We equip warehouses with automated pallet handling and need a driverless reach truck to build into our customers' systems.
Now and then a person must be able to stand on it and drive it by hand.

1. About 100 trucks a year. A middle-priced product: price counts, but so does a truck that is out of service.
2. Pick up 2,000 kg at a load centre of 500 mm from the floor, and set it down in racks up to 6,000 mm high.
3. Our racks leave no room for the truck's legs under the lowest beam. The whole pallet must come out in front of the truck, and be drawn back for travel.
4. Pallets measure 1,000 x 1,200 mm, with the long side along the forks. Turn with one in a 3.6 m aisle, including 200 mm of clearance.
5. With the mast lowered, pass a door 1.5 m wide and 4.0 m high. Overall length with forks at most 3.2 m.
6. Unladen mass 2,100 kg, because some customers run on suspended floors.
7. Travel at 1 m/s and lift at 0.2 m/s, both with the full load.
8. Climb and hold on 5% ramps, laden and drawn back. Keep the driven wheel gripping where the floor is uneven by 15 mm.
9. Take pallets that stand up to 70 mm out of line, and tilt the load back by at least 3°.
10. Run eight hours on a 48 V battery, which comes out at the side.
11. Work indoors, dry, at 5 to 40 °C.
12. Meet ISO 3691-4 for driverless trucks, ISO 6055 for the overhead guard and ISO 22915-3 for stability. Attachments fit an ISO 2328 class 2 fork carriage.
13. Show jobs and warnings on a large screen that the standing driver can read.

## Design

**1. What the load does to the truck**

x runs forward from the body's rear face. The load axle is at x 1885. With the mast back, the fork faces stand at 1448 and the load's centre at 1948, only 63 mm ahead of the axle. With the mast out, the centre is 673 mm ahead: 2,000 kg x 0.673 m = 1,346 kg m. I estimate that the truck answers with 1,760 kg m, a factor of 1.3. This case, not travel, decides where the steel goes.

**2. Getting the pallet out past the legs**

The wheel fenders end at x 2030, so the fork faces must move at least 582 mm. I give 610, which puts them 28 mm clear.

- A scissor carriage on a fixed mast would reach as far. It has to be lifted with the load, though, and each 100 mm that it adds between mast and forks costs 200 kg m.
- I move the whole mast on four rollers in channel rails inside the legs. One 50/30 cylinder pulls it back with 1,257 mm² x 14 N/mm² = 17.6 kN.

**3. Six metres from a mast that passes the door**

- Two stages with chains that double the stroke need (6,000 - 45) / 2 = 2,978 mm of ram travel. They close to 3,545 mm.
- Three stages would close lower, which nobody asks for, and add a third pair of uprights, whose weight moves forward with the load.

Lifting takes (2 x (2,000 + 280) + 330) kg x 9.81 = 48 kN, with estimated carriage and mast masses. Two 56 mm rams give 54 kN at 110 bar. At 110 mm/s they take 33 l/min, which a 14 cm³ pump on an 8 kW motor supplies.

The uprights are rolled S355 channel. The load alone bends the outer pair with 2,000 x 9.81 x 0.713 = 14 kN m. That is about 60 MPa across the mast bolt holes. One roller size serves legs, mast and fork carriage. Bronze pads at the outer mast's head guide the inner mast, and loose ram collars keep side load off the glands.

**4. Keeping grip when the rear goes light**

With the load out, about (1,760 - 1,346) / 1.64 = 250 kg rests on the rear. A sprung caster set for 2.5 kN would take all of it and leave the drive wheel spinning.

I put drive unit and caster on one welded rocker with a lengthwise pin and no spring. The drive wheel is 268 mm from the pin and the caster 542 mm, so the drive wheel gets two thirds of whatever the rear weighs, as long as the rocker swings freely. The rocker swings 1.2° each way, which follows 810 x sin 1.2° = 17 mm of floor. Then it meets the deck.

- **Traction:** 515 N m on a 343 mm wheel pulls 3.0 kN. A 5% ramp needs 4,407 kg x 9.81 x 0.05 = 2.2 kN, plus about 0.65 kN of rolling drag.
- **Steering:** turning on the spot needs roughly 0.6 x 9.5 kN x 50 mm = 285 N m. The gearmotor gives 400 N m through a 95:19 gear pair.
- **Holding:** a brake on the drive wheel alone would depend on rear weight. Each load wheel therefore has its own 200 N m brake: 2 x 200 / 0.145 = 2.76 kN.

**5. Tilt and side shift at the forks only**

Tilting the mast would swing a load at 6 m far out, so only the fork apron tilts. It hangs on an 80 mm shaft and slides along it. The load's moment about the shaft is 2,000 x 9.81 x 0.643 = 12.6 kN m. Two 50 mm rams, 320 mm below, give 17.6 kN m at 140 bar.

The apron has 10 mm on each side between the legs. The computer therefore levels and centres the forks before they go below 550 mm. A 1,000 mm pallet is wider than the 950 mm gap, so it is drawn back only above that height, over the legs.

**6. Weight where it helps**

Leg sides are 5 mm and fenders 6 mm thick. A floor plate closes each leg to a box against the wheel's twist. A 200 mm deep steel block hangs under the driver's floor, and the bumper plate is 35 mm thick. More ballast would help stability, but the truck is already over its mass.

**7. People around and on it**

- Safety scanners look to the rear at 175 mm, between the legs at 100 mm, and along each flank. A contact edge runs round the bumper.
- Four stop buttons drop the main contactor, valves and brakes.
- The guard has 20 mm S355 posts and openings 148 mm wide.
- The 37 inch screen is screwed to the mast's ties. Clear panes keep hands from the passing inner ties. Their 7.5 mm holes for M6 screws let them grow over 35 K.

**8. Processes for a hundred a year**

- Frames: laser-cut and bent plate, sawn channel and bar, welded. S355 carries the main loads; S235 and DC01 do the rest. No tool costs to recover.
- Bush seats and the drive plate's pilots: machined after welding, so distortion doesn't matter there. Slewing ring and both drive motors get their pilots in one set-up.
- Pins and axles: turned. Loaded pins are hardened 42CrMo4.
- Console, deck cover, pod and arm rests: vacuum-formed ABS, with at least 3° of draft and generous corners.
- Bought: motors, wheel gearbox, rams, valves, forks, wheels, bearings, chains, battery, sensors and all controllers but the small board that drives the valves.

**9. Lines to a moving mast**

Hoses and leads hang in loops from the front wall to the mast. Those for the forks climb its sides and run over pulleys on the chain pulleys' axles. Clamp bores are 0.4 mm under the line size, so the clamps take the pull. Draw-wire encoders read reach, height and shift.

**10. Assembly**

1. Weld and paint the chassis. Fit counterweight, wheel brakes and load wheels, and shim the bearings.
2. Build the rocker aside with caster and drive unit, offer it up from below and pin it.
3. Fit controllers, pump set, tank and valve block, then battery.
4. Fit covers, controls and guard, then pin the reach cylinder to the chassis.
5. Build mast, reach carriage and forks as one unit, roll it into the legs, bolt on the front stops and pin the cylinder's rod to it.

**11. Service**

- The battery slides out to the right on polyethylene runners.
- The rear door lifts off its hinges; the side covers stand with hooks in holes in the deck and are screwed on above.
- Filler and oil filter are reached through a window in the electronics shelf.
- Mast guide pads slide out for renewal, and the chain adjusters take up 70 mm.
- The caster's shims are changed from below, with the rear jacked up and the caster turned forward.

**12. Check against the brief**

The changes demanded below are still missing from the model that follows, and hold up its release.

1. Volume: met by the processes. Price: not costed; parts and working hours have to be priced before release. Time out of service: not shown; wear lives and a stock of spares have to be worked out.
2. Load and height: partly missed. Drawn back over the legs, 2,000 kg up to 6 m. Fully out, I allow 2,000 kg up to 2.5 m but only 1,550 kg at 6 m. The safety controller enforces this. For 2,000 kg fully out at 6 m the wheelbase must grow, for which length and aisle each have over 330 mm to spare; how far, and at what mass, has to be worked out. The 6 m are also measured at the forks' top face, and a pallet's underside hangs lower. How high is your top beam? If it lies at 6,000 mm, the mast's stroke must grow.
3. Pallet ahead of the legs: met, by 28 mm.
4. Aisle: met. Rear swing 2,150 + pallet corner 912 + 200 = 3,262 mm.
5. Door and length: met, at 1,306 wide, 3,545 high and 2,866 long.
6. Mass: missed. I estimate 2,407 kg, about 15% over, as the price of stability. Each suspended floor must first be checked for the final mass plus 2,000 kg: can your customers' floors bear it?
7. Speeds: met by calculation, with 1.2 m/s and 0.22 m/s available.
8. Ramp and floor: pull not shown, as 3.0 kN is only about 0.2 kN over the need and the drag is estimated. It has to be measured; if it is higher, the wheel gearbox needs a higher ratio, for which the top speed leaves some room. Holding met by calculation, floor met with 17 mm. Uneven wear of the rear wheels takes from this, and a difference in radius above 2 mm would leave less than the 15 mm asked for. Two 2 mm shims therefore lie on the caster: they come out one by one as the drive wheel wears more, and two spares go in if the caster does. Past 6 mm of difference the smaller wheel is renewed. Grip is to be tested.
9. Side shift and tilt: partly missed. Above a fork height of 550 mm they give 80 mm each way and 4° back. Below it the apron stays centred and level between the legs, even with the mast out, so the truck must line itself up with a pallet on the floor. The apron must shrink to 950 - 2 x (70 + 10) = 790 mm, forks included, to shift there too; whether the pallets' openings allow this has to be checked.
10. Battery: 48 V and side removal met. 200 Ah allows 1.2 kW on average over eight hours; to be tested.
11. Temperature: to be tested.
12. Standards:
   - Fork carriage: partly missed. Height and lips follow class 2, so separate fork arms fit. Welded on near the middle, the sensor guards and backrest posts would block attachments that span it. Both are screwed on from the front, and come off for these together with the sensors between the guards; where the sensors go then has to be worked out.
   - Guard: to be tested.
   - Stability: to be tested. The worst point should tip at 4.4% against the 4% required, which is little. The mast therefore goes out only on slopes of 1% or less.
   - Driverless safety: partly missed, the rest to be tested. The flank scanners look at about 380 mm, so they find a standing person but not one lying down. They must come down to the rear scanner's 175 mm; their place round the load wheels has to be worked out, and may widen the truck.
13. Screen and controls for the standing driver: fitted; legibility and driving by hand to be tested.

design.py (build123d, millimetres) builds the pieces and their assembly, and ends with product, the parts list, where each made piece names the folder of its shop programs. Its other words: bodies: what moves as one, the first standing still; joins: how the copies of a body hold; joints: a tree, each at 0 in the pose drawn; stops: copies that meet at the end of a range; loops: pins that close a linkage; couples: gears, screws, belts and cables; rolls: how it runs on the floor; cables: drawn only; order: each copy with the way it comes from, and how far; show: about six seconds of the product at work; along: threaded on before the wire is fixed; bends: pressed aside as the other moves; carries: the load of its use; yearly: how many are made in a year; spec: the ratings, loads, sizes and flows of such a product; drives: what moves each axis; tools: tool points with their payload; unit: two parts of one bought reducer or screw. Part 1 of 8:

FILE: design.py
"""Autonomous 2 t reach truck. x runs from the body's rear face to the fork tips, y to the left, z up from the floor."""
import math
from functools import cache

from build123d import *


SIDES = (-1, 1)  # right, left
UP, DOWN, FORE, AFT, LEFT, RIGHT = (0, 0, 1), (0, 0, -1), (1, 0, 0), (-1, 0, 0), (0, 1, 0), (0, -1, 0)
FREE = {3: 3.4, 4: 4.5, 5: 5.5, 6: 6.6, 8: 9, 10: 11, 12: 13.5, 14: 15.5, 16: 17.5, 20: 22}  # ISO 273 clearance holes
SUNK = {6: 13.6, 8: 18.1, 12: 27.1}  # countersinks for ISO 10642
EDGE_R, OPENING_D = 0.3, 50  # on large pieces that a hand can meet, cut edges and round openings from that size up are brushed round; small pieces are tumbled
TOOLING_D = FREE[6]  # holes by which a wide plate is screwed down for boring

# Travel of the axes
REACH, LIFT_HEIGHT, SHIFT, TILT_DOWN, TILT_UP, STEER = 610, 6000, 80, 2, 4, 90

# One roller serves the legs and both mast stages, whose rolled sections have the same track; they are drawn as square-cornered S355 channels
RAIL_W, RAIL_H, RAIL_T, OUTER_T = 160, 55, 16, 14
TRACK_W, TRACK_H = RAIL_W - 2 * RAIL_T, RAIL_H - RAIL_T
ROLLER_D, ROLLER_W, OUTER_RING_W, ROLLER_BORE = 127.6, 28, 36, 50
STUD_COLLAR, STUD_COLLAR_D, STUD_SPIGOT, SHIM_T, PAD_T, PAD_D = 7, 62, 20, 1, 7.8, 58
ROLLER_SEAT = STUD_COLLAR + SHIM_T

# Base
HALF, BASE_LOW, DECK_TOP, PLATE = 635, 80, 305, 10
DECK_LOW = DECK_TOP - PLATE
REAR_R, REAR_SLOPE, CORNER_R, SKIRT_END = 3000, 8, 100, 260
LEG_IN, LEG_END, LEG_T, FENDER_START, FENDER_T, NOSE_T = 475, 2020, 5, 1715, 6, 20
LEG_BACK = LEG_IN + RAIL_H
RAIL_Z = DECK_LOW - RAIL_W / 2
FENDER_LINE = [(FENDER_START, DECK_TOP), (1790, DECK_TOP, 90), (1925, 336, 150), (2026, 285, 60), (2030, 230)]  # ends level with the tyre, 28 behind the fork faces at full reach
LEG_RIB_X, LEG_FLOOR_Z, LEG_BOX_W = (900, 1290, 1700), 160, HALF - LEG_T - LEG_BACK
LEG_HOLES = [(620 + 114 * k, 143) for k in range(10)]
STOP_X, STOP_T, STOP_PITCH = (672, LEG_END - 22), 25, 56
BUMPER_X, BUMPER_R, BUMPER_Z, BUMPER_T, BUMPER_END, EDGE_H, EDGE_T, BUMPER_RAIL_T = -200, 215, 113, 35, 230, 34, 13, 5
SCANNER_LEAD_AT, EDGE_LEAD_AT, LOOM_HOLE = (448, 160), (200, BUMPER_Z - EDGE_H / 2), (495, 250)
SCANNER_AT, SCANNER_SCREWS = (-85, 410), [(0, -32), (0, 32)]
SCANNER_WELL, TRAY_T = 114, 5  # the rear scanner stands in a well in the bumper plate
SCANNER_FOOT, SCANNER_WINDOW = BUMPER_Z - BUMPER_T + TRAY_T, (70, 114)  # it scans 175 above the floor, under the 200 of ISO 3691-4's lying test piece
LEG_SCANNER_AT, LEG_SCANNER_W, LEG_SCANNER_BASE, LEG_SCANNER_SCREWS, SEAT_T = (1986, 595), 80, 28, [(20, -33), (20, 33)], 6
LEG_LEAD_Y, LEG_LEAD_HOLE, CROSSING_LEAD_AT = LEG_BACK + LEG_BOX_W / 2, 14, (520, 243)
SCAN_Z, FORK_SCANNER_BACK, FORK_SCANNER_SCREWS = 100, 55, [(y, 32) for y in (-30, 30)]  # the fork side's scanning plane, and screws above it
WEIGHT_T, WEIGHT_SCREWS = 200, [(75, -110), (165, -215), (75, -400), (135, -575)]

# Load wheels
AXLE_X, WHEEL_D, WHEEL_W, WHEEL_Y, HUB_D = 1885, 290, 100, 553, 242
TAPER_BORE, TAPER_OD, TAPER_W = 50, 90, 21.75  # bearing 30210
CUP_PRESS, CONE_PLAY = 0.03, 0.02  # the turning cups are tight, N7; the standing cones slide, g6
SEAL_D, SEAL_W, CONE_IN, CONE_OUT = 70, 10, 14, 75
HUB_CAP_D, HUB_CAP_T, HUB_CAP_R, HUB_CAP_DISH = 160, 8, 64, (96, 1.5)
END_PLAY, CONE_SPACER_L = 0.05, 20.5  # shims of 0.4 to 1.4 make the spacer up to the measured pair of bearings
WHEEL_BRAKE_D, WHEEL_BRAKE_BORE, WHEEL_BRAKE_NECK, WHEEL_BRAKE_END, DISC_PACK = 196, 128, 172, 44, (26, 38)
WHEEL_BRAKE_R, DISC_LUGS, DISC_LUG_W, DISC_LUG_R, BRAKE_LEAD_AT = 75, 6, 16, 112, (1825, RAIL_Z - 8)

# Body
BULK_X, BULK_T, FRONT_X, FRONT_T, WALL_TOP, COVER_T = 545, 6, 933, 3, 1430, 3
INSIDE = HALF - COVER_T
SHELF_Z, SHELF_T, FRAME_T = 1203, 5, 5
DECK_RIM = WALL_TOP + FRAME_T
BAY_Y, BAY_CREASE, BAY_LEAN, CABINET_TOP = 135, 957, 8, 1340
CONSOLE_RIM = CABINET_TOP + FRAME_T
POCKET_X, POCKET_UP, POCKET_W, POCKET_H, POCKET_DEEP, POCKET_T = 265, 205, 340, 270, 55, 2.5
CONSOLE_Y, CONSOLE_Z, CONSOLE_SLOPE, SHELL_T, DRAFT = 72, 1385, 16, 4, 3
BRIDGE_X, BRIDGE_W, BRIDGE_T, CONSOLE_SCREW_V = (135, 495), 40, 6, (70, 490)
HAND_WHEEL_AT, POD_AT, KEY_AT = (265, 110), (276, 340), (88, 345)  # x, and distance up the console's slope
POD_DEEP, POD_FACE, HOOD_T = 190, 52, 3
RIM_GAP, BOND = 1.5, 0.15  # under the trimmed rim of a screwed shell, which seats on its bridges alone, and of a cemented one
DECK_COVER_Y, DECK_COVER_TOP, DECK_BRIDGE_Y, DECK_SCREW_X = 478, 1520, 440, (630, 860)
LEVERS = [(750 + 32 * k, 125 - 32 * k) for k in range(3)]
DIRECTION_LEVER, STOP_BUTTON, PANEL_HOLE = (715, 158), (875, -345), 22.5
SIDE_STOP_AT, REAR_STOP_AT = (535, 1362), (290, 505)  # on both corners of the front wall, and on the console behind the pod
ARM_REST_X, ARM_REST_Y, ARM_REST_L, ARM_REST_W, ARM_REST_BASE_T, ARM_REST_SCREWS = 548, 556, 272, 148, 12, [(70, -40), (210, -40)]
DOOR_X, DOOR_TOP, DOOR_SILL, DOOR_SCREWS = (554, 925), 1193, 470, [(617, 1157), (856, 1157)]
HANDLE_AT, HANDLE_PITCH = (742, 957), 90
VENTS = [(607 + 46 * k, 1215) for k in range(6)]
LOUVRES = [(490, 755 + 71 * k) for k in range(6)]
LOCK_ANGLE, LOCK_Z, HINGE_Y, HINGE_Z, HINGE_D, REAR_DOOR_END, REAR_DOOR_T = 4.8, 904, 531, (580, 1250), 16, 542, 2
COVER_TAB_X, TAB, TAB_T, TAB_HOLE, COVER_SCREW_Z = (215, 470), 40, 6, 24, (1260, 1390)
HOOK_IN, HOOK_HOLE = 24, 14
COVER_HOOKS = [(s, x) for s in SIDES for x in COVER_TAB_X] + [(-1, x) for x in (572, 910)]  # side and x: right cover, left cover, battery door
GRIP_Y, GRIP_FOOT_Z = 20 - INSIDE, 1380
GRIP_SCREWS = [(y, GRIP_FOOT_Z + s * 34) for y in (GRIP_Y, -555) for s in SIDES]
LOCK_DEEP, LOCK_CAM_T, LOCK_POST_X, SEAL_ANGLE = 23, 3, 22, 3.7
CABLE_WINDOW, SHELF_WINDOWS = (130, 562, 1280, 1332, 20), [(790, 890, 20, 110, 20), (615, 855, 435, 545, 20)]  # from, to, from, to, radius; the oil filter lifts out through the last
MAT_T, PEDAL_AT, PEDAL_LEAD_AT, BEAM_LEAD_AT = 8, (190, -30), (190, -60), (485, 255)
MAT_SLOT_X = (60, 515)
PLUG_AT, PLUG_PITCH, MAST_LOOM_AT, BATTERY_LEAD_AT, BATTERY_LEAD_HOLE = (-535, 1260), 64, (440, 1300), (-535, 1148), 80  # the battery's half of the plug passes this hole

# Drive unit
DRIVE_X, DRIVE_Y, DRIVE_D, DRIVE_W = 245, 380, 343, 140
CASE_TOP, GEAR_W, SLEW_D, SLEW_H, DRIVE_PLATE_T, NECK_D = 385, 28, 250, 45, 25, 120
SLEW_PILOT, MOTOR_SPIGOT, STEER_SPIGOT, PILOT_PLAY = 3, 100, 70, 0.05
SLEW_Z = CASE_TOP + GEAR_W
DRIVE_PLATE_Z = SLEW_Z + SLEW_H - SLEW_PILOT
MOTOR_Z = DRIVE_PLATE_Z + DRIVE_PLATE_T
MODULE, RING_TEETH, PINION_TEETH, BACKLASH, PINION_ANGLE = 3, 95, 19, 0.2, 225
GEAR_CENTRES = MODULE * (RING_TEETH + PINION_TEETH) / 2
PINION_X, PINION_Y = DRIVE_X + GEAR_CENTRES * math.cos(math.radians(PINION_ANGLE)), DRIVE_Y + GEAR_CENTRES * math.sin(math.radians(PINION_ANGLE))
PINION_Z, PINION_H, PINION_FACE, PINION_HUB, SHAFT_D, KEY_W, KEY_DEPTH = CASE_TOP - 2, 55, GEAR_W + 4, 44, 25, 8, 3.3
SLEW_IN_R, SLEW_OUT_R, STEER_SCREW_R, WHEEL_BOLT_R, BRAKE_R, MOTOR_H = 76, 113, 58, 48, 66, 320
HELICAL_CENTRES, HELICAL_RATIO, TRACTION_RATIO = 100, 7 / 3, 20
ENCODER_SHAFT, ENCODER_FLAT, ENCODER_FLANGE = 12, 5.5, 3

CASTER_X, CASTER_Y, CASTER_D, CASTER_TRAIL, CASTER_TOP, CASTER_SWING = DRIVE_X, -430, 160, 40, 215, 286
CASTER_PAD, CASTER_SCREWS = (156, 120, 16), [(x, y) for x in (-52, 52) for y in (-40, 40)]
CASTER_SHIM_T, CASTER_SHIMS = 2, 2  # they make up for uneven wear of the rear wheels
CASTER_PAD_Z = CASTER_TOP + CASTER_SHIMS * CASTER_SHIM_T
LUG_T, PIN_PLAY = 15, 0.06

# Rocker: drive unit and caster share one lengthwise pivot, which gives the drive wheel two thirds of the rear's load
ROCKER_Y, ROCKER_Z, ROCK = 112, 140, 1.2
BOSS_D, BOSS_L, BOSS_BORE, ROCKER_PIN_D, ROCKER_LUG_T = 80, 140, 42, 40, 20
ROCKER_BUSH_D, ROCKER_BUSH_L, ROCKER_FLANGE = 44, 40, 2
ROCKER_GRIP = BOSS_L + 2 * ROCKER_FLANGE + 1 + 2 * ROCKER_LUG_T
KEEPER, KEEPER_SLOT, KEEPER_PLAY = (64, 25, 6), 8, 0.25  # an axle holder after DIN 15058 lies in a slot of the pin
KEEPER_EDGE = ROCKER_PIN_D / 2 - KEEPER_SLOT + KEEPER_PLAY
KEEPER_SCREWS = [(s * 20, KEEPER_EDGE + 14) for s in SIDES]
CHEEK_Y, CHEEK_T, CASTER_ARM_T, ROCKER_RIB_T, BEAM_Y = ROCKER_Y + BOSS_D / 2, 30, 40, 20, 70
ROCKER_FRONT, ROCKER_LEFT, ROCKER_GAP, TOE_Y = 455, 520, 8, 610
DRIVE_PLATE_LINE = [(48, CHEEK_Y), (ROCKER_FRONT, CHEEK_Y), (ROCKER_FRONT, ROCKER_LEFT), (150, ROCKER_LEFT), (48, 330)]

# Hydraulic supply and battery
PUMP_X, PUMP_Y, PUMP_SEAT, PUMP_BRACKET_T, PUMP_PAD_T, PUMP_GAP, PUMP_SCREW_R = 430, 510, 700, 8, 6, 5, 75
PUMP_BRACKET_SCREWS = [(PUMP_Y + y, z) for y in (-60, 60) for z in (580, 635)]
PUMP_SCREWS = [(-28, -28), (28, 28)]
TANK_X, TANK_Y, TANK_L, TANK_W, TANK_LOW, TANK_TOP, TANK_T, TANK_LID_T = 740, 430, 280, 240, 345, 990, 3, 10
TANK_FEET, SUCTION, SUCTION_D, PRESSURE_HOLE = [(x, 26) for x in (-110, 110)], (350, 635), 25, (590, 525)
FILTER_AT, FILLER_AT, FILTER_PITCH = (55, 60), (-70, 50), 100
OIL_LEVEL, SUCTION_MOUTH, RETURN_MOUTH, BAFFLE_TOP = 925, 385, 440, 640  # 35 l; the rams take 15 l, which leaves 290 over the suction pipe's mouth
TANK_BOSS_Z, TANK_BOSS_T = (TANK_LOW + 17, OIL_LEVEL), 12  # drain plug and sight glass
VALVE_Z, VALVE_SCREWS, GAUGE_PORTS, GAUGE_THREAD = 970, [(y, z) for y in (-122, 122) for z in (-50, 50)], [(-45, y, 70) for y in (-90, -50)], 13.2  # G 1/4, on the lift and the tilt line
BATTERY_AT, BATTERY_SIZE, BATTERY_FOOT, BATTERY_SCREWS = (740, -200), (330, 700, 480), (38, 6), [(x, -370) for x in (-120, 120)]
RUNNER_W, RUNNER_H, RUNNER_T, RUNNER_SCREW_X, RUNNER_SCREW_Y = 75, 30, 10, 135, (-250, 0, 250)
RUNNER_X, RUNNER_L = BATTERY_SIZE[0] / 2 + 1 + RUNNER_T, BATTERY_SIZE[1] + 2 * BATTERY_FOOT[0]

# Controllers: place, then length, width, height
HEAT_PLATE_AT, HEAT_PLATE_T, HEAT_PLATE_SCREWS = (400, 1150), 10, [(y, z) for y in (-190, 0, 190) for z in (-108, 108)]
INVERTER_Y, INVERTER, STEER_DRIVE_Y, STEER_DRIVE = (270, 425), (150, 145, 70), 555, (130, 90, 45)
CONTACTOR_AT, CONTACTOR = (650, -330), (70, 70, 95)
FUSE_AT, FUSE = (800, -330), (90, 40, 45)
FUSE_BOX_AT, FUSE_BOX = (660, -460), (70, 60, 40)
CONVERTER_AT, CONVERTER = (660, -150), (120, 130, 55)
SAFETY_AT, SAFETY = (830, -150), (100, 110, 110)
COMPUTER_AT, COMPUTER = (665, 90), (130, 200, 75)
NETWORK_AT, NETWORK = (665, 320), (100, 90, 45)
SAFETY_MODULE_AT, SAFETY_MODULE = (830, -40), (100, 90, 80)
PRECHARGE_AT, PRECHARGE = (830, -255), (70, 60, 40)
SLOPE_SENSOR_AT = (665, 392)
BOARD_AT, BOARD, BOARD_LIFT = (835, 300), (100, 160, 1.6), 12
BOARD_HOLES = [(x, y) for x in (-44, 44) for y in (-74, 74)]
SUPPLY_PLUG, BUS_PLUG, COIL_PLUGS, LEVER_PLUGS = (0, 66), (-15, -66), [(38, y) for y in (-32, 32)], [(-42, y) for y in (-33, -11, 11, 33)]  # on the valve board
FAN_AT, FAN_T, FAN_SCREWS = (245, 940), 25, [(-52.5, -52.5), (52.5, 52.5)]
WIRE_ENCODER, REACH_ENCODER_AT, REACH_LEAD_AT, LIFT_ENCODER_AT = (60, 50, 60), (200, 190), (200, 260), (1286, 1230)
UNIT_FLANGE, UNIT_EAR = 4, 10

# Guard
POST_Y, POST_T, POST_X, CANOPY_Z, CANOPY_T, CANOPY_X, ARM_H = 580, 20, (838, 930), 2574, 6, (90, 850), 62
POST_BOLTS = [(sum(POST_X) / 2, z) for z in (1250, 1325, 1400)]  # M20, which outlast the post when a load falls on the guard
ARM_BOLTS, ARM_X, ARM_T = [(x, z) for x in (610, 745) for z in (2528, 2558)], (340, 822), 20  # M12, for the 29 kN on each when ISO 6055's cube strikes
SLAT_Y, LIDAR_AT, LIDAR_SCREW_R = (-330, -110, 110, 330), (168, 0), 50
OPENING_W, LAMP_AT, LAMP = 148, (235, 220), (60, 60, 12)  # ISO 6055 allows openings of 150
FRONT_BEAM, REAR_BEAM, SLAT, RIB_TIP = (10, 50), (20, 60), (8, 40), (105, 8)  # thickness and height; x and height of a rib's tip

# Mast and reach carriage
MAST_X, MAST_LOW, MAST_TOP, CAP_T, OUTER_Y, INNER_Y = 1235, 100, 3545, 40, 450, 392
MAST_BACK, MAST_FRONT, OUTER_BACK = MAST_X - RAIL_W / 2, MAST_X + RAIL_W / 2, MAST_X - TRACK_W / 2 - OUTER_T
INNER_TOP, OUTER_TOP = MAST_TOP - CAP_T, MAST_TOP - CAP_T - 5
TOWER_T, REACH_ROLLER_X, REACH_CROSS_X, REACH_CROSS_T = 20, (760, 1300), 1060, 25
MAST_BOLTS = [(1186, 180), (1186, 250), (1186, 920), (1284, 920)]
REACH_SIDE_T, SUPPORT_T, MAST_PAD_Z = 15, 8, [(150, 280), (895, 945)]  # pads make the sides up to the towers' thickness where the mast is bolted
REACH_IN = OUTER_Y + TOWER_T - REACH_SIDE_T
REACH_PINS, REACH_PIN_Z, EYE_W = (175, 1015), 200, 30
MAST_ROLLER_Z, TIE_X, TIE_H, TIE_T, OUTER_TIE_Z, UPPER_TIE_Z = (135, 465), 1095, 120, 5, (1060, 1690, 2130), 2370
INNER_TIE_X, INNER_TIE_Z, TOP_TIE_AT, TOP_TIE = 1117, (175, 1950), (1100, 3510), (100, 60, 8, 12)  # a box section: width, height, wall, corner
INNER_TIE_Y, INNER_TIE_T, TIE_SPACER_W = 364, 8, 25  # the ties pass inside the head guides
GUIDE_Y, GUIDE_Z, GUIDE_H, GUIDE_T, GUIDE_SHIM_T, GUIDE_PAD, GUIDE_SCREWS = 381, 3425, 80, 15, 0.8, (20, 12), [(0, -22), (0, 22)]  # 0.2 of play at each pad
PANE_HALF, PANE_T, PANE_TOP, PANE_SCREW_Y, PANE_SCREW_OFF = 420, 4, 2500, (-390, -130, 390), 42
PANE_HOLE = 7.5  # leaves a pane room to grow over 35 K
RAM_X, RAM_Y, RAM_D, RAM_FOOT, RAM_FOOT_T, RAM_COLLAR_Z, RAM_GUIDE_Z, RAM_PORT_Z, RAM_TOP = 1222, 510, 70, 353, 20, 402, 3370, 375, 3465
PIPE_X, PIPE_D, PIPE_TOP, PIPE_CLAMP_Z, PIPE_CLAMP_PITCH = 1095, 22, 880, 480, 40
HEAD_TUBE_AT, HEAD_TUBE_D, HEAD_TUBE_WALL, HEAD_TUBE_L, HEAD_LAP, CAP_BACK = (934, 3497), 76, 4, 960, 1176, 1045
PULLEY_X, PULLEY_Z, PULLEY_R, PULLEY_PLATE_Y, PULLEY_BORE, CHAIN_Y, HOSE_Y = 1085, 3385, 75, 345, 35, 315, (251, 267, 283)
BRACKET_Z, BRACKET_T, BRACKET_BACK, BRACKET_LAP, BRACKET_IN, BRACKET_RIB_T = 3050, 40, 940, 1250, INNER_Y + 10, 8
TAKE_UP, ADJUSTER_L, ANCHOR_L, ANCHOR_NUT_H, HOSE_PULLEY_DISH = 70, 150, 58, 14.8, 3  # the adjusters take up 2% of the chains' length
CLAMP_Z, CLAMP_PITCH, CLAMP_OFF, CLAMP_H, SIDE_CLAMP_X, SIDE_CLAMP_Z = 2972, 64, 25, 40, 1105, (1420, 2400)
LINE_D, LINE_GRIP, HOSE_PULLEY_D = (8, 13, 13), 0.4, 164  # a cable and two hoses on each side; the clamps' bores are so much smaller
END_CLAMP_L, END_CLAMP_PITCH, END_TAB_H = 68, 56, 46  # on the fork carriage
SCREEN_Z, SCREEN_SIZE, SCREEN_SCREWS = 1968, (800, 555, 30), [(y, z) for y in (-200, 200) for z in (1730, 2130)]  # VESA 400 x 400
MAST_SWITCH_AT, MAST_SWITCH, JUNCTION_AT, JUNCTION = (60, 1645), (200, 76, 45), (270, 1655), (80, 60, 35)

# Fork carriage
CARRIAGE_Y, CARRIAGE_T, CARRIAGE_ROLLER_Z, BAR_T, LOW_BAR_T, LOW_BAR_Z, ANCHOR_BAR_Z = INNER_Y - RAIL_H - 5, 25, (135, 460), 20, 12, 125, 275
CARRIAGE_IN = CARRIAGE_Y - CARRIAGE_T
PIVOT, PIVOT_D, PIVOT_BORE, LEAD_IN, BUSH_D, BUSH_PLAY = (1305, 520), 80, 60, 2, 85, 0.12
TILT_RAM_Y, TILT_PINS, TILT_Z, TILT_PIN_D = 150, (1165, 1316), 200, 20
TILT_ARM_IN, PUSHER_X, HANGER_Y, SHIFT_AT, SHIFT_LUG_Y = CARRIAGE_IN - CARRIAGE_T - 0.5, 1336, 185, (1315, 400), 45
SHAFT_SCREW_Y, DIMPLE_DEEP, TILT_BOSS = TILT_ARM_IN + CARRIAGE_T / 2, 3.5, 56
SHIFT_BORE, SHIFT_ROD_D, ARM_SENSOR_AT, SHIFT_ENCODER, TILT_SENSOR, CARRIAGE_BOX_X = 50, 25, (1325, 290), (40, 40, 45), (40, 40, 20), 1205
SLIDE_PAD_T, SLIDE_PAD_WEAR, SLIDE_PAD_SCREWS = 6, 1, (-220, 0, 220)
FORK_Y, FORK_W, FORK_T, FORK_L, FORK_FACE, FORK_TOP, SHANK_TOP = 390, 100, 40, 1200, 1448, 45, 598
APRON_HALF, APRON_LOW, APRON_H, LIP_T, LIP_H, BACK_BAR = 465, 157, 407, 16, 13, (25, 70)  # ISO 2328 class 2 B
HOOK_PLAY, FORK_TAPER, LOCK_PIN_D = 0.8, 650, 12
APRON_TOP, APRON_FRONT = APRON_LOW + APRON_H, FORK_FACE - FORK_T
APRON_BACK = APRON_FRONT - LIP_T
BACKREST_X, BACKREST_BAR, BACKREST_HALF, BACKREST_LOW, BACKREST_TOP, BACKREST_BAR_Y = 1421, (50, 6), 500, 680, 1045, (-300, -100, 100, 300)
BACKREST_POST, BACKREST_FOOT, BACKREST_SCREW_Z = (25, 40), 480, (500, 537)
CAMERA_Z, CAMERA, FRONT_SCANNER_Z, FRONT_SCANNER = 470, (90, 40, 32), 290, (70, 70, 30)
APRON_LEAD_Z = (305, 460)  # holes behind the two sensors
LOAD_SWITCH_Z, LOAD_SWITCH, FORK_BOX_Z, FORK_BOX = 385, (40, 30, 30), 205, (80, 50, 22)
SENSOR_GUARD_Y, SENSOR_GUARD_Z, TIP_SENSOR_Z, TIP_SENSOR_L, TIP_SENSOR_SUNK = 72, (240, 510), FORK_TOP - 7, 30, 3
SENSOR_GUARD_T, SENSOR_GUARD_FOOT, SENSOR_GUARD_SCREW_Z = 12, (12, 16), (SENSOR_GUARD_Z[0] - 8, SENSOR_GUARD_Z[1] + 8)  # a foot's thickness and height
STROKE = (LIFT_HEIGHT - FORK_TOP) / 2  # the chains double the rams' stroke


# ---------------------------------------------------------------- sketch and placing helpers
def turn_at(a, b, c):
    """The angle through which the line a, b, c turns at b; to the left is positive."""
    u, v = (b[0] - a[0], b[1] - a[1]), (c[0] - b[0], c[1] - b[1])
    return math.atan2(u[0] * v[1] - u[1] * v[0], u[0] * v[0] + u[1] * v[1])


def rounded_line(corners, closed):
    """Lines through corners (u, v), with an arc at each corner that is given as (u, v, radius)."""
    runs = []
    for k, b in enumerate(corners):
        here = Vector(b[0], b[1])
        if len(b) < 3 or not b[2]:
            runs.append([here])
            continue
        a, c = corners[k - 1], corners[(k + 1) % len(corners)]
        back, on = (Vector(a[0], a[1]) - here).normalized(), (Vector(c[0], c[1]) - here).normalized()
        half = abs(turn_at(a, b, c)) / 2
        leg = b[2] * math.tan(half)
        runs.append([here + back * leg, here + (back + on).normalized() * b[2] * (1 / math.cos(half) - 1), here + on * leg])
    edges = []
    for k, run in enumerate(runs):
        if len(run) == 3:
            edges.append(Edge.make_three_point_arc(*run))
        after = runs[(k + 1) % len(runs)][0]
        if (closed or k < len(runs) - 1) and (after - run[-1]).length > 1e-4:
            edges.append(Edge.make_line(run[-1], after))
    return Wire(edges)


def outline(*corners, mode=Mode.ADD):
    """Adds a polygon with rounded corners to the open sketch."""
    face = Face(rounded_line(corners, True))
    add(face if face.normal_at().Z > 0 else -face, mode=mode)


def panel(u0, u1, v0, v1, r=0, mode=Mode.ADD):
    outline((u0, v0, r), (u1, v0, r), (u1, v1, r), (u0, v1, r), mode=mode)


def window(u0, u1, v0, v1, r):
    panel(u0, u1, v0, v1, r, Mode.SUBTRACT)


def holes(points, d):
    with Locations(*points):
        Circle(d / 2, mode=Mode.SUBTRACT)


def beside(corners, gap):
    """The open line that runs gap to the left of the given one."""
    out = []
    for k, b in enumerate(corners):
        a, c = (corners[k - 1], b) if k else corners[:2]
        turn = turn_at(a, b, corners[k + 1]) if 0 < k < len(corners) - 1 else 0
        way, far = math.atan2(c[1] - a[1], c[0] - a[0]) + turn / 2, gap / math.cos(turn / 2)
        out.append((b[0] - far * math.sin(way), b[1] + far * math.cos(way), b[2] - gap * math.copysign(1, turn) if len(b) > 2 else 0))
    return out


def strip(corners, t):
    """Adds the section of a bent sheet: one face follows the corners, the metal lies to their left."""
    outline(*corners, *beside(corners, t)[::-1])


def ring_of(radius, count, start=0):
    return [(radius * math.cos(math.radians(start + 360 * k / count)), radius * math.sin(math.radians(start + 360 * k / count))) for k in range(count)]


def moved(points, by):
    return [(u + by[0], v + by[1]) for u, v in points]


def seat(at, axis):
    """A place whose z points along axis."""
    return Location(Plane(at, x_dir=LEFT if abs(axis[0]) > 0.9 else FORE, z_dir=axis))


def outward(side, x, y, z):
    return seat((x, side * y, z), (0, side, 0))


def inward(side, x, y, z):
    return seat((x, side * y, z), (0, -side, 0))


def flipped(side, x, y, z):
    """A flat piece as drawn on the left, turned over on the right."""
    return Pos(x, side * y, z) * Rot(0 if side > 0 else 180, 0, 0)


def faced(side, x, y, z):
    """An upright piece as drawn on the left, turned about on the right."""
    return Pos(x, side * y, z) * Rot(0, 0, 0 if side > 0 else 180)


def rod(d, z0, z1, at=None, mode=Mode.ADD):
    """Adds a cylinder from z0 to z1 along the z of the place at."""
    add(Solid.make_cylinder(d / 2, z1 - z0, Plane((at or Location()) * Pos(0, 0, z0))), mode=mode)


def bore(d, z0, z1, at=None):
    rod(d, z0, z1, at, Mode.SUBTRACT)


def block(x0, x1, y0, y1, z0, z1, mode=Mode.ADD):
    add(Solid.make_box(x1 - x0, y1 - y0, z1 - z0, Plane((x0, y0, z0))), mode=mode)


def countersink(m, at, depth, head_below=0):
    r = SUNK[m] / 2 + head_below
    bore(FREE[m], -depth, 1, at)
    add(Solid.make_cone(0, r, r, Plane(at * Pos(0, 0, -r))), mode=Mode.SUBTRACT)


def drilled(d, depth, at):
    """A blind hole from z = 0 down, with the drill's point."""
    bore(d, -depth, 0, at)
    add(Solid.make_cone(0, d / 2, 0.3 * d, Plane(at * Pos(0, 0, -depth - 0.3 * d))), mode=Mode.SUBTRACT)


def blind(m, depth, at):
    """A tapped hole from z = 0 down, with the drill's run-on and point."""
    bore(m, -depth, 0, at)
    drilled({6: 5, 8: 6.8, 12: 10.2}[m], depth + m / 2, at)


def turned(*profile, mode=Mode.ADD):
    """Adds a body of revolution about z from its (diameter, z) or (diameter, z, radius) corners."""
    face = Plane.XZ * Face(rounded_line([(c[0] / 2, *c[1:]) for c in profile], True))
    revolve(face, axis=Axis.Z, mode=mode)


def round_rims(part, radius, through, seat_d=0, least_d=OPENING_D):
    """Rounds both rims of each cut in the open part. through: the stock's thickness, or a section's length. Holes under least_d and a bored seat stay as they are; radius 0 leaves the blank."""
    normals = {}
    for face in part.faces() if radius else ():
        for edge in face.edges():
            normals.setdefault(edge, []).append(face.normal_at(edge.position_at(0.5)))
    rims = [edge for edge, pair in normals.items() if pair[0].get_angle(pair[-1]) > 45 and abs(edge.length - through) > 0.1]
    if rims:
        fillet([edge for edge in rims if not edge.is_closed or least_d <= round(edge.length / math.pi, 2) != seat_d], radius)


def ring(outer, inner, z0, z1, edge=0.0):
    with BuildPart() as part:
        rim = [(outer - 2 * edge, z0), (outer, z0 + edge), (outer, z1 - edge), (outer - 2 * edge, z1)] if edge else [(outer, z0), (outer, z1)]
        turned((inner, z0), *rim, (inner, z1))
    return part.part


def flat_bar(length, width, height):
    with BuildPart() as part:
        Box(length, width, height)
    return part.part


def channel(plane, wall=RAIL_T):
    """A rolled channel's section: its back on the plane's x axis, its flanges toward -y."""
    with BuildSketch(plane) as section:
        panel(-TRACK_W / 2 - wall, TRACK_W / 2 + wall, -TRACK_H - wall, 0)
        window(-TRACK_W / 2, TRACK_W / 2, -RAIL_H - 1, -wall, 0)
    return section.sketch


def gear_outline(teeth):
    """Involute teeth of 20 degrees, with a tooth on +x."""
    pitch = MODULE * teeth / 2
    base, tip, root = pitch * math.cos(math.radians(20)), pitch + MODULE, pitch - 1.25 * MODULE
    involute = lambda r: math.tan(math.acos(base / r)) - math.acos(base / r)
    half = lambda r: (math.pi * MODULE / 2 - BACKLASH) / (2 * pitch) + involute(pitch) - involute(max(r, base))
    at = lambda r, a: Vector(r * math.cos(a), r * math.sin(a))
    foot, step, edges = max(base, root), 2 * math.pi / teeth, []
    for k in range(teeth):
        a = k * step
        for hand in (-1, 1):
            edges.append(Edge.make_three_point_arc(*(at(r, a + hand * half(r)) for r in (foot, pitch, tip))))
            if foot > root:
                edges.append(Edge.make_line(at(root, a + hand * half(root)), at(foot, a + hand * half(foot))))
        edges.append(Edge.make_three_point_arc(at(tip, a - half(tip)), at(tip, a), at(tip, a + half(tip))))
        edges.append(Edge.make_three_point_arc(at(root, a + half(root)), at(root, a + step / 2), at(root, a + step - half(root))))
    return Face(Wire(edges))


def bent_tube(points, radius, d, wall):
    """A tube through the points, with one bend radius."""
    with BuildLine() as path:
        FilletPolyline(*points, radius=radius)
    with BuildSketch(Plane(points[0], z_dir=Vector(points[1]) - Vector(points[0]))) as section:
        Circle(d / 2)
        Circle(d / 2 - wall, mode=Mode.SUBTRACT)
    with BuildPart() as part:
        sweep(section.sketch, path.wire())
    return part.part


# ---------------------------------------------------------------- lines and places that several pieces share
APEX_X = -REAR_R * (1 / math.cos(math.radians(REAR_SLOPE)) - 1)
rear_x = lambda y: APEX_X + abs(y) * math.tan(math.radians(REAR_SLOPE))  # the rear face beside its crown
REAR_LINE = [(SKIRT_END, HALF), (rear_x(HALF), HALF, CORNER_R), (APEX_X, 0, REAR_R), (rear_x(HALF), -HALF, CORNER_R), (SKIRT_END, -HALF)]
BUMPER_LINE = [(BUMPER_END, -HALF), (BUMPER_X, -HALF, BUMPER_R), (BUMPER_X, HALF, BUMPER_R), (BUMPER_END, HALF)]
BAY_TOP_Y = BAY_Y - (CABINET_TOP - BAY_CREASE) * math.tan(math.radians(BAY_LEAN))
ON_BAY_WALL = Pos(POCKET_X, BAY_Y, BAY_CREASE) * Rot(BAY_LEAN - 90, 0, 0) * Pos(0, -POCKET_UP, 0)  # z into the cabinet
ON_CONSOLE = Pos(0, CONSOLE_Y, CONSOLE_Z) * Rot(CONSOLE_SLOPE, 0, 0)  # y up the slope
ON_POD = ON_CONSOLE * Pos(*POD_AT)
POD_WINDOW = Pos(0, -POD_DEEP / 2) * Rot(POD_FACE, 0, 0) * Pos(0, 68, 0)
ON_LOCK = Pos(REAR_R, 0, LOCK_Z) * Rot(0, 0, -LOCK_ANGLE) * seat((-REAR_R, 0, 0), AFT)
ON_DOOR_SEAL = Pos(REAR_R, 0, 0) * Rot(0, 0, -SEAL_ANGLE) * Pos(REAR_DOOR_T - REAR_R, 0, 0)
ON_DOOR_FACE = Pos(rear_x(HINGE_Y), HINGE_Y, 0) * Rot(0, 0, -REAR_SLOPE) * Pos(REAR_DOOR_T, 0, 0)  # inside the door, x into the cabinet
ON_HINGE = ON_DOOR_FACE * Pos(HINGE_D / 2, 0, 0)
ON_DRIVE = Pos(DRIVE_X, DRIVE_Y, 0)
ON_PINION = Pos(PINION_X, PINION_Y, 0) * Rot(0, 0, PINION_ANGLE)
ON_PUMP = Pos(PUMP_X, PUMP_Y, PUMP_SEAT)
ON_FAN = seat((BULK_X + BULK_T, *FAN_AT), FORE)
ON_SCANNER_LEAD = Pos(rear_x(SCANNER_LEAD_AT[0]), *SCANNER_LEAD_AT) * Rot(0, 0, -REAR_SLOPE) * seat((0, 0, 0), AFT)
ON_EDGE_LEAD = inward(1, EDGE_LEAD_AT[0], HALF - PLATE, EDGE_LEAD_AT[1])
ON_ROCKER = seat((DRIVE_X, ROCKER_Y, ROCKER_Z), FORE)
ROCKER_PIN_SEAT = ON_ROCKER * Pos(0, 0, ROCKER_GRIP / 2)
stop_z = lambda y: ROCKER_Z + (DECK_LOW - ROCKER_Z - abs(y - ROCKER_Y) * math.sin(math.radians(ROCK))) / math.cos(math.radians(ROCK))  # the rocker's edges that come to lie under the deck
RUNNER_SCREWS = moved([(s * RUNNER_SCREW_X, y) for s in SIDES for y in RUNNER_SCREW_Y], BATTERY_AT)
ON_TANK = Pos(TANK_X, TANK_Y, 0)
ON_CASTER = Pos(CASTER_X, CASTER_Y, 0)
ON_WHEEL = [outward(s, AXLE_X, WHEEL_Y, WHEEL_D / 2) for s in SIDES]
ON_WHEEL_BRAKE = [at * Rot(0, 0, 90 + s * 90) for s, at in zip(SIDES, ON_WHEEL)]  # y up
WHEEL_BRAKE_SCREWS = ring_of(WHEEL_BRAKE_R, 6, -30)[:5]  # the sixth place lies below the nose plate
fender_z = lambda x: rounded_line(FENDER_LINE, False).closest_points(Edge.make_line((x, 0), (x, 2 * DECK_TOP)))[0].Y
SEAT_BACK = LEG_SCANNER_AT[0] - LEG_SCANNER_W / 2
SEAT_TOP = fender_z(SEAT_BACK) + SEAT_T
ON_LEG_SCANNER = [Pos(LEG_SCANNER_AT[0], s * LEG_SCANNER_AT[1], SEAT_TOP) for s in SIDES]
ON_SIDE_STOP = [seat((FRONT_X + FRONT_T, s * SIDE_STOP_AT[0], SIDE_STOP_AT[1]), FORE) for s in SIDES]
ON_TANK_BOSS = [outward(1, TANK_X, TANK_Y + TANK_W / 2, z) for z in TANK_BOSS_Z]
ON_GUIDE = [Location(Plane((MAST_X + v * (MAST_X - OUTER_BACK), s * GUIDE_Y, GUIDE_Z), x_dir=(0, s, 0), z_dir=(v, 0, 0))) for s in SIDES for v in SIDES]  # on the outer flanges, x outboard
ON_PULLEY = [inward(s, PULLEY_X, PULLEY_PLATE_Y, PULLEY_Z) for s in SIDES]
ON_SHELF = lambda at: Pos(*at, SHELF_Z)
ON_HEAT_PLATE = lambda y: seat((BULK_X - HEAT_PLATE_T, y, HEAT_PLATE_AT[1]), AFT) * Rot(0, 0, 90)
REACH_STUDS = [outward(s, x, OUTER_Y + TOWER_T, RAIL_Z) for s in SIDES for x in REACH_ROLLER_X]
MAST_STUDS = [outward(s, MAST_X, INNER_Y, z) for s in SIDES for z in MAST_ROLLER_Z]
CARRIAGE_STUDS = [outward(s, MAST_X, CARRIAGE_Y, z) for s in SIDES for z in CARRIAGE_ROLLER_Z]
STUDS = REACH_STUDS + MAST_STUDS + CARRIAGE_STUDS
HEAD_CLAMPS = [seat((BRACKET_BACK, s * HOSE_Y[1], CLAMP_Z), FORE) * Rot(0, 0, 90 - s * 90) for s in SIDES]
END_CLAMPS = [seat((PULLEY_X + PULLEY_R + CLAMP_OFF, s * HOSE_Y[1], ANCHOR_BAR_Z + BAR_T + END_TAB_H / 2), AFT) * Rot(0, 0, 90 - s * 90) for s in SIDES]
PANE_SCREWS = [(y, z) for z in (OUTER_TIE_Z[0] + PANE_SCREW_OFF, OUTER_TIE_Z[1] - PANE_SCREW_OFF) for y in PANE_SCREW_Y]
UPPER_PANE_SCREWS = [(s * PANE_SCREW_Y[-1], UPPER_TIE_Z + v * PANE_SCREW_OFF) for v in SIDES for s in SIDES]
SIDE_CLAMPS = [outward(s, SIDE_CLAMP_X, OUTER_Y + 5, z) for s in SIDES for z in SIDE_CLAMP_Z]
ADJUSTERS = [Pos(PULLEY_X - PULLEY_R, s * CHAIN_Y, BRACKET_Z + BRACKET_T) for s in SIDES]
ANCHORS = [Pos(PULLEY_X + PULLEY_R, s * CHAIN_Y, ANCHOR_BAR_Z + BAR_T) for s in SIDES]
LUG_OFF = (EYE_W + 1 + LUG_T) / 2  # from an eye's middle to each lug's
REACH_PIN_SEATS = [outward(s, x, LUG_OFF + LUG_T / 2, REACH_PIN_Z) for s, x in zip(SIDES, REACH_PINS)]
TILT_PIN_SEATS = [inward(s, x, TILT_RAM_Y - LUG_OFF - LUG_T / 2, TILT_Z) for s in SIDES for x in TILT_PINS]
EYE_GRIP = 2 * LUG_OFF + LUG_T
SLEW_BOLTS = ring_of(SLEW_OUT_R, 4, 30) + ring_of(SLEW_OUT_R, 4, 60)
NECK_SCREWS = ring_of(SLEW_IN_R, 6, PINION_ANGLE)
ON_PLUG = seat((FRONT_X + FRONT_T, *PLUG_AT), FORE)
ON_HANDLE = seat((HANDLE_AT[0], -INSIDE, HANDLE_AT[1]), RIGHT)
ON_HAND_WHEEL = ON_CONSOLE * Pos(*HAND_WHEEL_AT)
ON_REACH_CYLINDER = seat((REACH_PINS[0], 0, REACH_PIN_Z), FORE) * Rot(0, 0, 90)
ON_SHIFT_CYLINDER = seat((SHIFT_AT[0], -TILT_ARM_IN, SHIFT_AT[1]), LEFT)
GRIP_RAIL = [(BULK_X - PLATE, GRIP_Y, GRIP_FOOT_Z), (418, GRIP_Y, GRIP_FOOT_Z), (418, GRIP_Y, 1666), (200, GRIP_Y, 1666), (65, -510, 1365), (65, -510, 1190)], 70, 40, 3  # corners, bend radius, diameter, wall
FEED_PIPE = [(RAM_X - 45, 0, RAM_PORT_Z), (PIPE_X, 0, RAM_PORT_Z), (PIPE_X, 0, PIPE_TOP)], 40, PIPE_D, 2.5
SUCTION_PIPE = [(BULK_X + 25, *SUCTION), (TANK_X - 40, *SUCTION), (TANK_X - 40, SUCTION[0], SUCTION_MOUTH)], 75, SUCTION_D, 2
ON_REACH_ENCODER = seat((BULK_X + PLATE, *REACH_ENCODER_AT), FORE)
ON_LIFT_ENCODER = seat((LIFT_ENCODER_AT[0], OUTER_Y, LIFT_ENCODER_AT[1]), LEFT) * Rot(0, 0, 90)
ON_MAST_SWITCH = seat((TIE_X, *MAST_SWITCH_AT), AFT)
ON_JUNCTIONS = [seat((TIE_X, *JUNCTION_AT), AFT), Pos(CARRIAGE_BOX_X, 0, ANCHOR_BAR_Z + BAR_T) * Rot(0, 0, 90)]
ON_TILT_SENSOR, ON_SHIFT_ENCODER = (inward(s, ARM_SENSOR_AT[0], TILT_ARM_IN, ARM_SENSOR_AT[1]) * Rot(0, 0, s * 90) for s in SIDES)
ON_LAMP = seat((*LAMP_AT, CANOPY_Z), DOWN) * Rot(0, 0, 90)
ON_CAMERA, ON_FRONT_SCANNER = seat((APRON_FRONT, 0, CAMERA_Z), FORE), seat((APRON_FRONT, 0, FRONT_SCANNER_Z), FORE)
ON_LOAD_SWITCH, ON_FORK_BOX = seat((APRON_FRONT, 0, LOAD_SWITCH_Z), FORE), seat((APRON_FRONT, 0, FORK_BOX_Z), FORE)


def ears(size):
    """Screw holes in the two ears of a cased unit: two, or four on a wide one."""
    rows = (0,) if size[1] < 100 else (UNIT_EAR * 1.5 - size[1] / 2, size[1] / 2 - UNIT_EAR * 1.5)
    return [(s * (size[0] / 2 + UNIT_EAR), y) for s in SIDES for y in rows]


def across(points):
    return [(v, u) for u, v in points]


SHELF_UNITS = [(CONTACTOR_AT, CONTACTOR), (FUSE_AT, FUSE), (FUSE_BOX_AT, FUSE_BOX), (CONVERTER_AT, CONVERTER), (SAFETY_AT, SAFETY), (COMPUTER_AT, COMPUTER), (NETWORK_AT, NETWORK),
               (SAFETY_MODULE_AT, SAFETY_MODULE), (PRECHARGE_AT, PRECHARGE), (SLOPE_SENSOR_AT, TILT_SENSOR)]
SHELF_SCREWS = [p for at, size in SHELF_UNITS for p in moved(ears(size), at)]
APRON_SCREWS = [p for z, size in ((CAMERA_Z, CAMERA), (FRONT_SCANNER_Z, FRONT_SCANNER), (LOAD_SWITCH_Z, LOAD_SWITCH), (FORK_BOX_Z, FORK_BOX)) for p in moved(ears(size), (0, z))]
DRIVE_UNITS = [(y, INVERTER) for y in INVERTER_Y] + [(STEER_DRIVE_Y, STEER_DRIVE)]

# ---------------------------------------------------------------- chassis: one weldment, and the reach stops that are screwed to it
@cache
def make_deck(edge_r=EDGE_R):
    with BuildPart() as part:
        with BuildSketch():
            leg = [(FENDER_START, -HALF), (FENDER_START, -LEG_BACK), (LEG_END, -LEG_BACK), (LEG_END, -LEG_IN), (FRONT_X + 20, -LEG_IN, 10)]
            outline(*REAR_LINE[1:4], *leg, *[(c[0], -c[1], *c[2:]) for c in leg[::-1]])
            outline(*[(x, y, ROCKER_GAP) for x, y, _ in beside([DRIVE_PLATE_LINE[-1], *DRIVE_PLATE_LINE, DRIVE_PLATE_LINE[0]], -ROCKER_GAP)[1:-1]], mode=Mode.SUBTRACT)
            holes([(DRIVE_X, DRIVE_Y)], 390)
            window(BATTERY_AT[0] - 90, BATTERY_AT[0] + 90, -440, 120, 40)  # under the battery
            window(TANK_X - 90, TANK_X + 90, 240, 440, 40)  # under the tank
            holes(RUNNER_SCREWS, 6)
            holes([(x, s * (INSIDE - HOOK_IN)) for s, x in COVER_HOOKS], HOOK_HOLE)
            holes(moved(BATTERY_SCREWS, BATTERY_AT), 10)
            holes([(TANK_X + x, TANK_Y + s * (TANK_W / 2 + y)) for s in SIDES for x, y in TANK_FEET], 8)
            holes(moved([(-40, 0), (40, 0)], PEDAL_AT), 6)
            holes([PEDAL_LEAD_AT], 20)
            holes([LOOM_HOLE], 50)
        extrude(amount=PLATE)
        round_rims(part, edge_r, PLATE)
        for at in WEIGHT_SCREWS:
            countersink(12, Pos(*at, PLATE), PLATE)
    return part.part


@cache
def make_skirt(edge_r=EDGE_R):
    with BuildPart() as part:
        with BuildSketch():
            strip(REAR_LINE, PLATE)
        extrude(amount=DECK_LOW - BASE_LOW)
        round_rims(part, edge_r, PLATE)
        for at, d in ((ON_SCANNER_LEAD, 20), (ON_EDGE_LEAD, 12)):  # leads of the scanner and the contact edge
            bore(d, -30, 30, Pos(0, 0, -BASE_LOW) * at)
    return part.part


@cache
def make_leg_side(edge_r=EDGE_R):
    with BuildPart() as part:
        with BuildSketch(Plane.XZ):
            panel(SKIRT_END, FENDER_START, BASE_LOW, DECK_LOW)
            holes(LEG_HOLES, 12.5)
        extrude(amount=LEG_T / 2, both=True)
        round_rims(part, edge_r, LEG_T, least_d=0)
    return part.part


@cache
def make_wheel_arch():  # closes the fender's outer side, and meets the leg side in a seam
    with BuildPart() as part:
        with BuildSketch(Plane.XZ):
            under = beside(FENDER_LINE, -FENDER_T)
            outline((FENDER_START, BASE_LOW), *under, (AXLE_X, under[-1][1]), (AXLE_X, BASE_LOW))
            holes([(AXLE_X, WHEEL_D / 2)], WHEEL_D + 14)
        extrude(amount=LEG_T / 2, both=True)
    return part.part


@cache
def make_leg_rail(edge_r=EDGE_R):
    with BuildPart() as part:
        extrude(channel(Plane((BULK_X + PLATE, 0, 0), x_dir=DOWN, z_dir=FORE)), amount=LEG_END - BULK_X - PLATE)
        round_rims(part, edge_r, LEG_END - BULK_X - PLATE)
        for x in STOP_X:
            for s in SIDES:
                bore(12, -RAIL_T - 1, 1, seat((x, 0, s * STOP_PITCH / 2), LEFT))
    return part.part


@cache
def make_leg_floor():  # closes the leg to a box, which bears the wheel's twist
    with BuildPart() as part:
        with BuildSketch():
            panel(BULK_X + PLATE, LEG_RIB_X[-1] + PLATE, -LEG_BOX_W / 2, LEG_BOX_W / 2)
        extrude(amount=-LEG_T)
    return part.part


@cache
def make_leg_rib():
    with BuildPart() as part:
        with BuildSketch(Plane.YZ):
            panel(-LEG_BOX_W / 2, LEG_BOX_W / 2, LEG_FLOOR_Z, DECK_LOW)
            holes([(0, RAIL_Z)], 40)
        extrude(amount=LEG_T / 2, both=True)
    return part.part


@cache
def make_nose_plate(edge_r=EDGE_R):
    with BuildPart() as part:
        with BuildSketch(Plane.XZ):
            under = beside(FENDER_LINE, -FENDER_T)
            outline((FENDER_START, BASE_LOW), *under, (LEG_END, BASE_LOW, 20))
            holes([(AXLE_X, WHEEL_D / 2)], 60.4)
            holes(moved(WHEEL_BRAKE_SCREWS, (AXLE_X, WHEEL_D / 2)), 8)
            x, z = BRAKE_LEAD_AT
            window(FENDER_START - 20, x + 12, z - 6, z + 18, 10)  # the brake's lead lies in it
        extrude(amount=NOSE_T / 2, both=True)
        round_rims(part, edge_r, NOSE_T)
    return part.part


@cache
def make_fender(edge_r=EDGE_R):
    with BuildPart() as part:
        with BuildSketch(Plane.XZ):
            strip(FENDER_LINE, -FENDER_T)
        extrude(amount=(HALF - LEG_BACK) / 2, both=True)
        round_rims(part, edge_r, FENDER_T)
        x, y = LEG_SCANNER_AT
        for s in SIDES:  # for the scanner's lead on either leg
            bore(LEG_LEAD_HOLE, -FENDER_T - 1, 1, Location(Plane((x, s * (y - (HALF + LEG_BACK) / 2), fender_z(x)), z_dir=(fender_z(x) - fender_z(x + 1), 0, 1))))
    return part.part
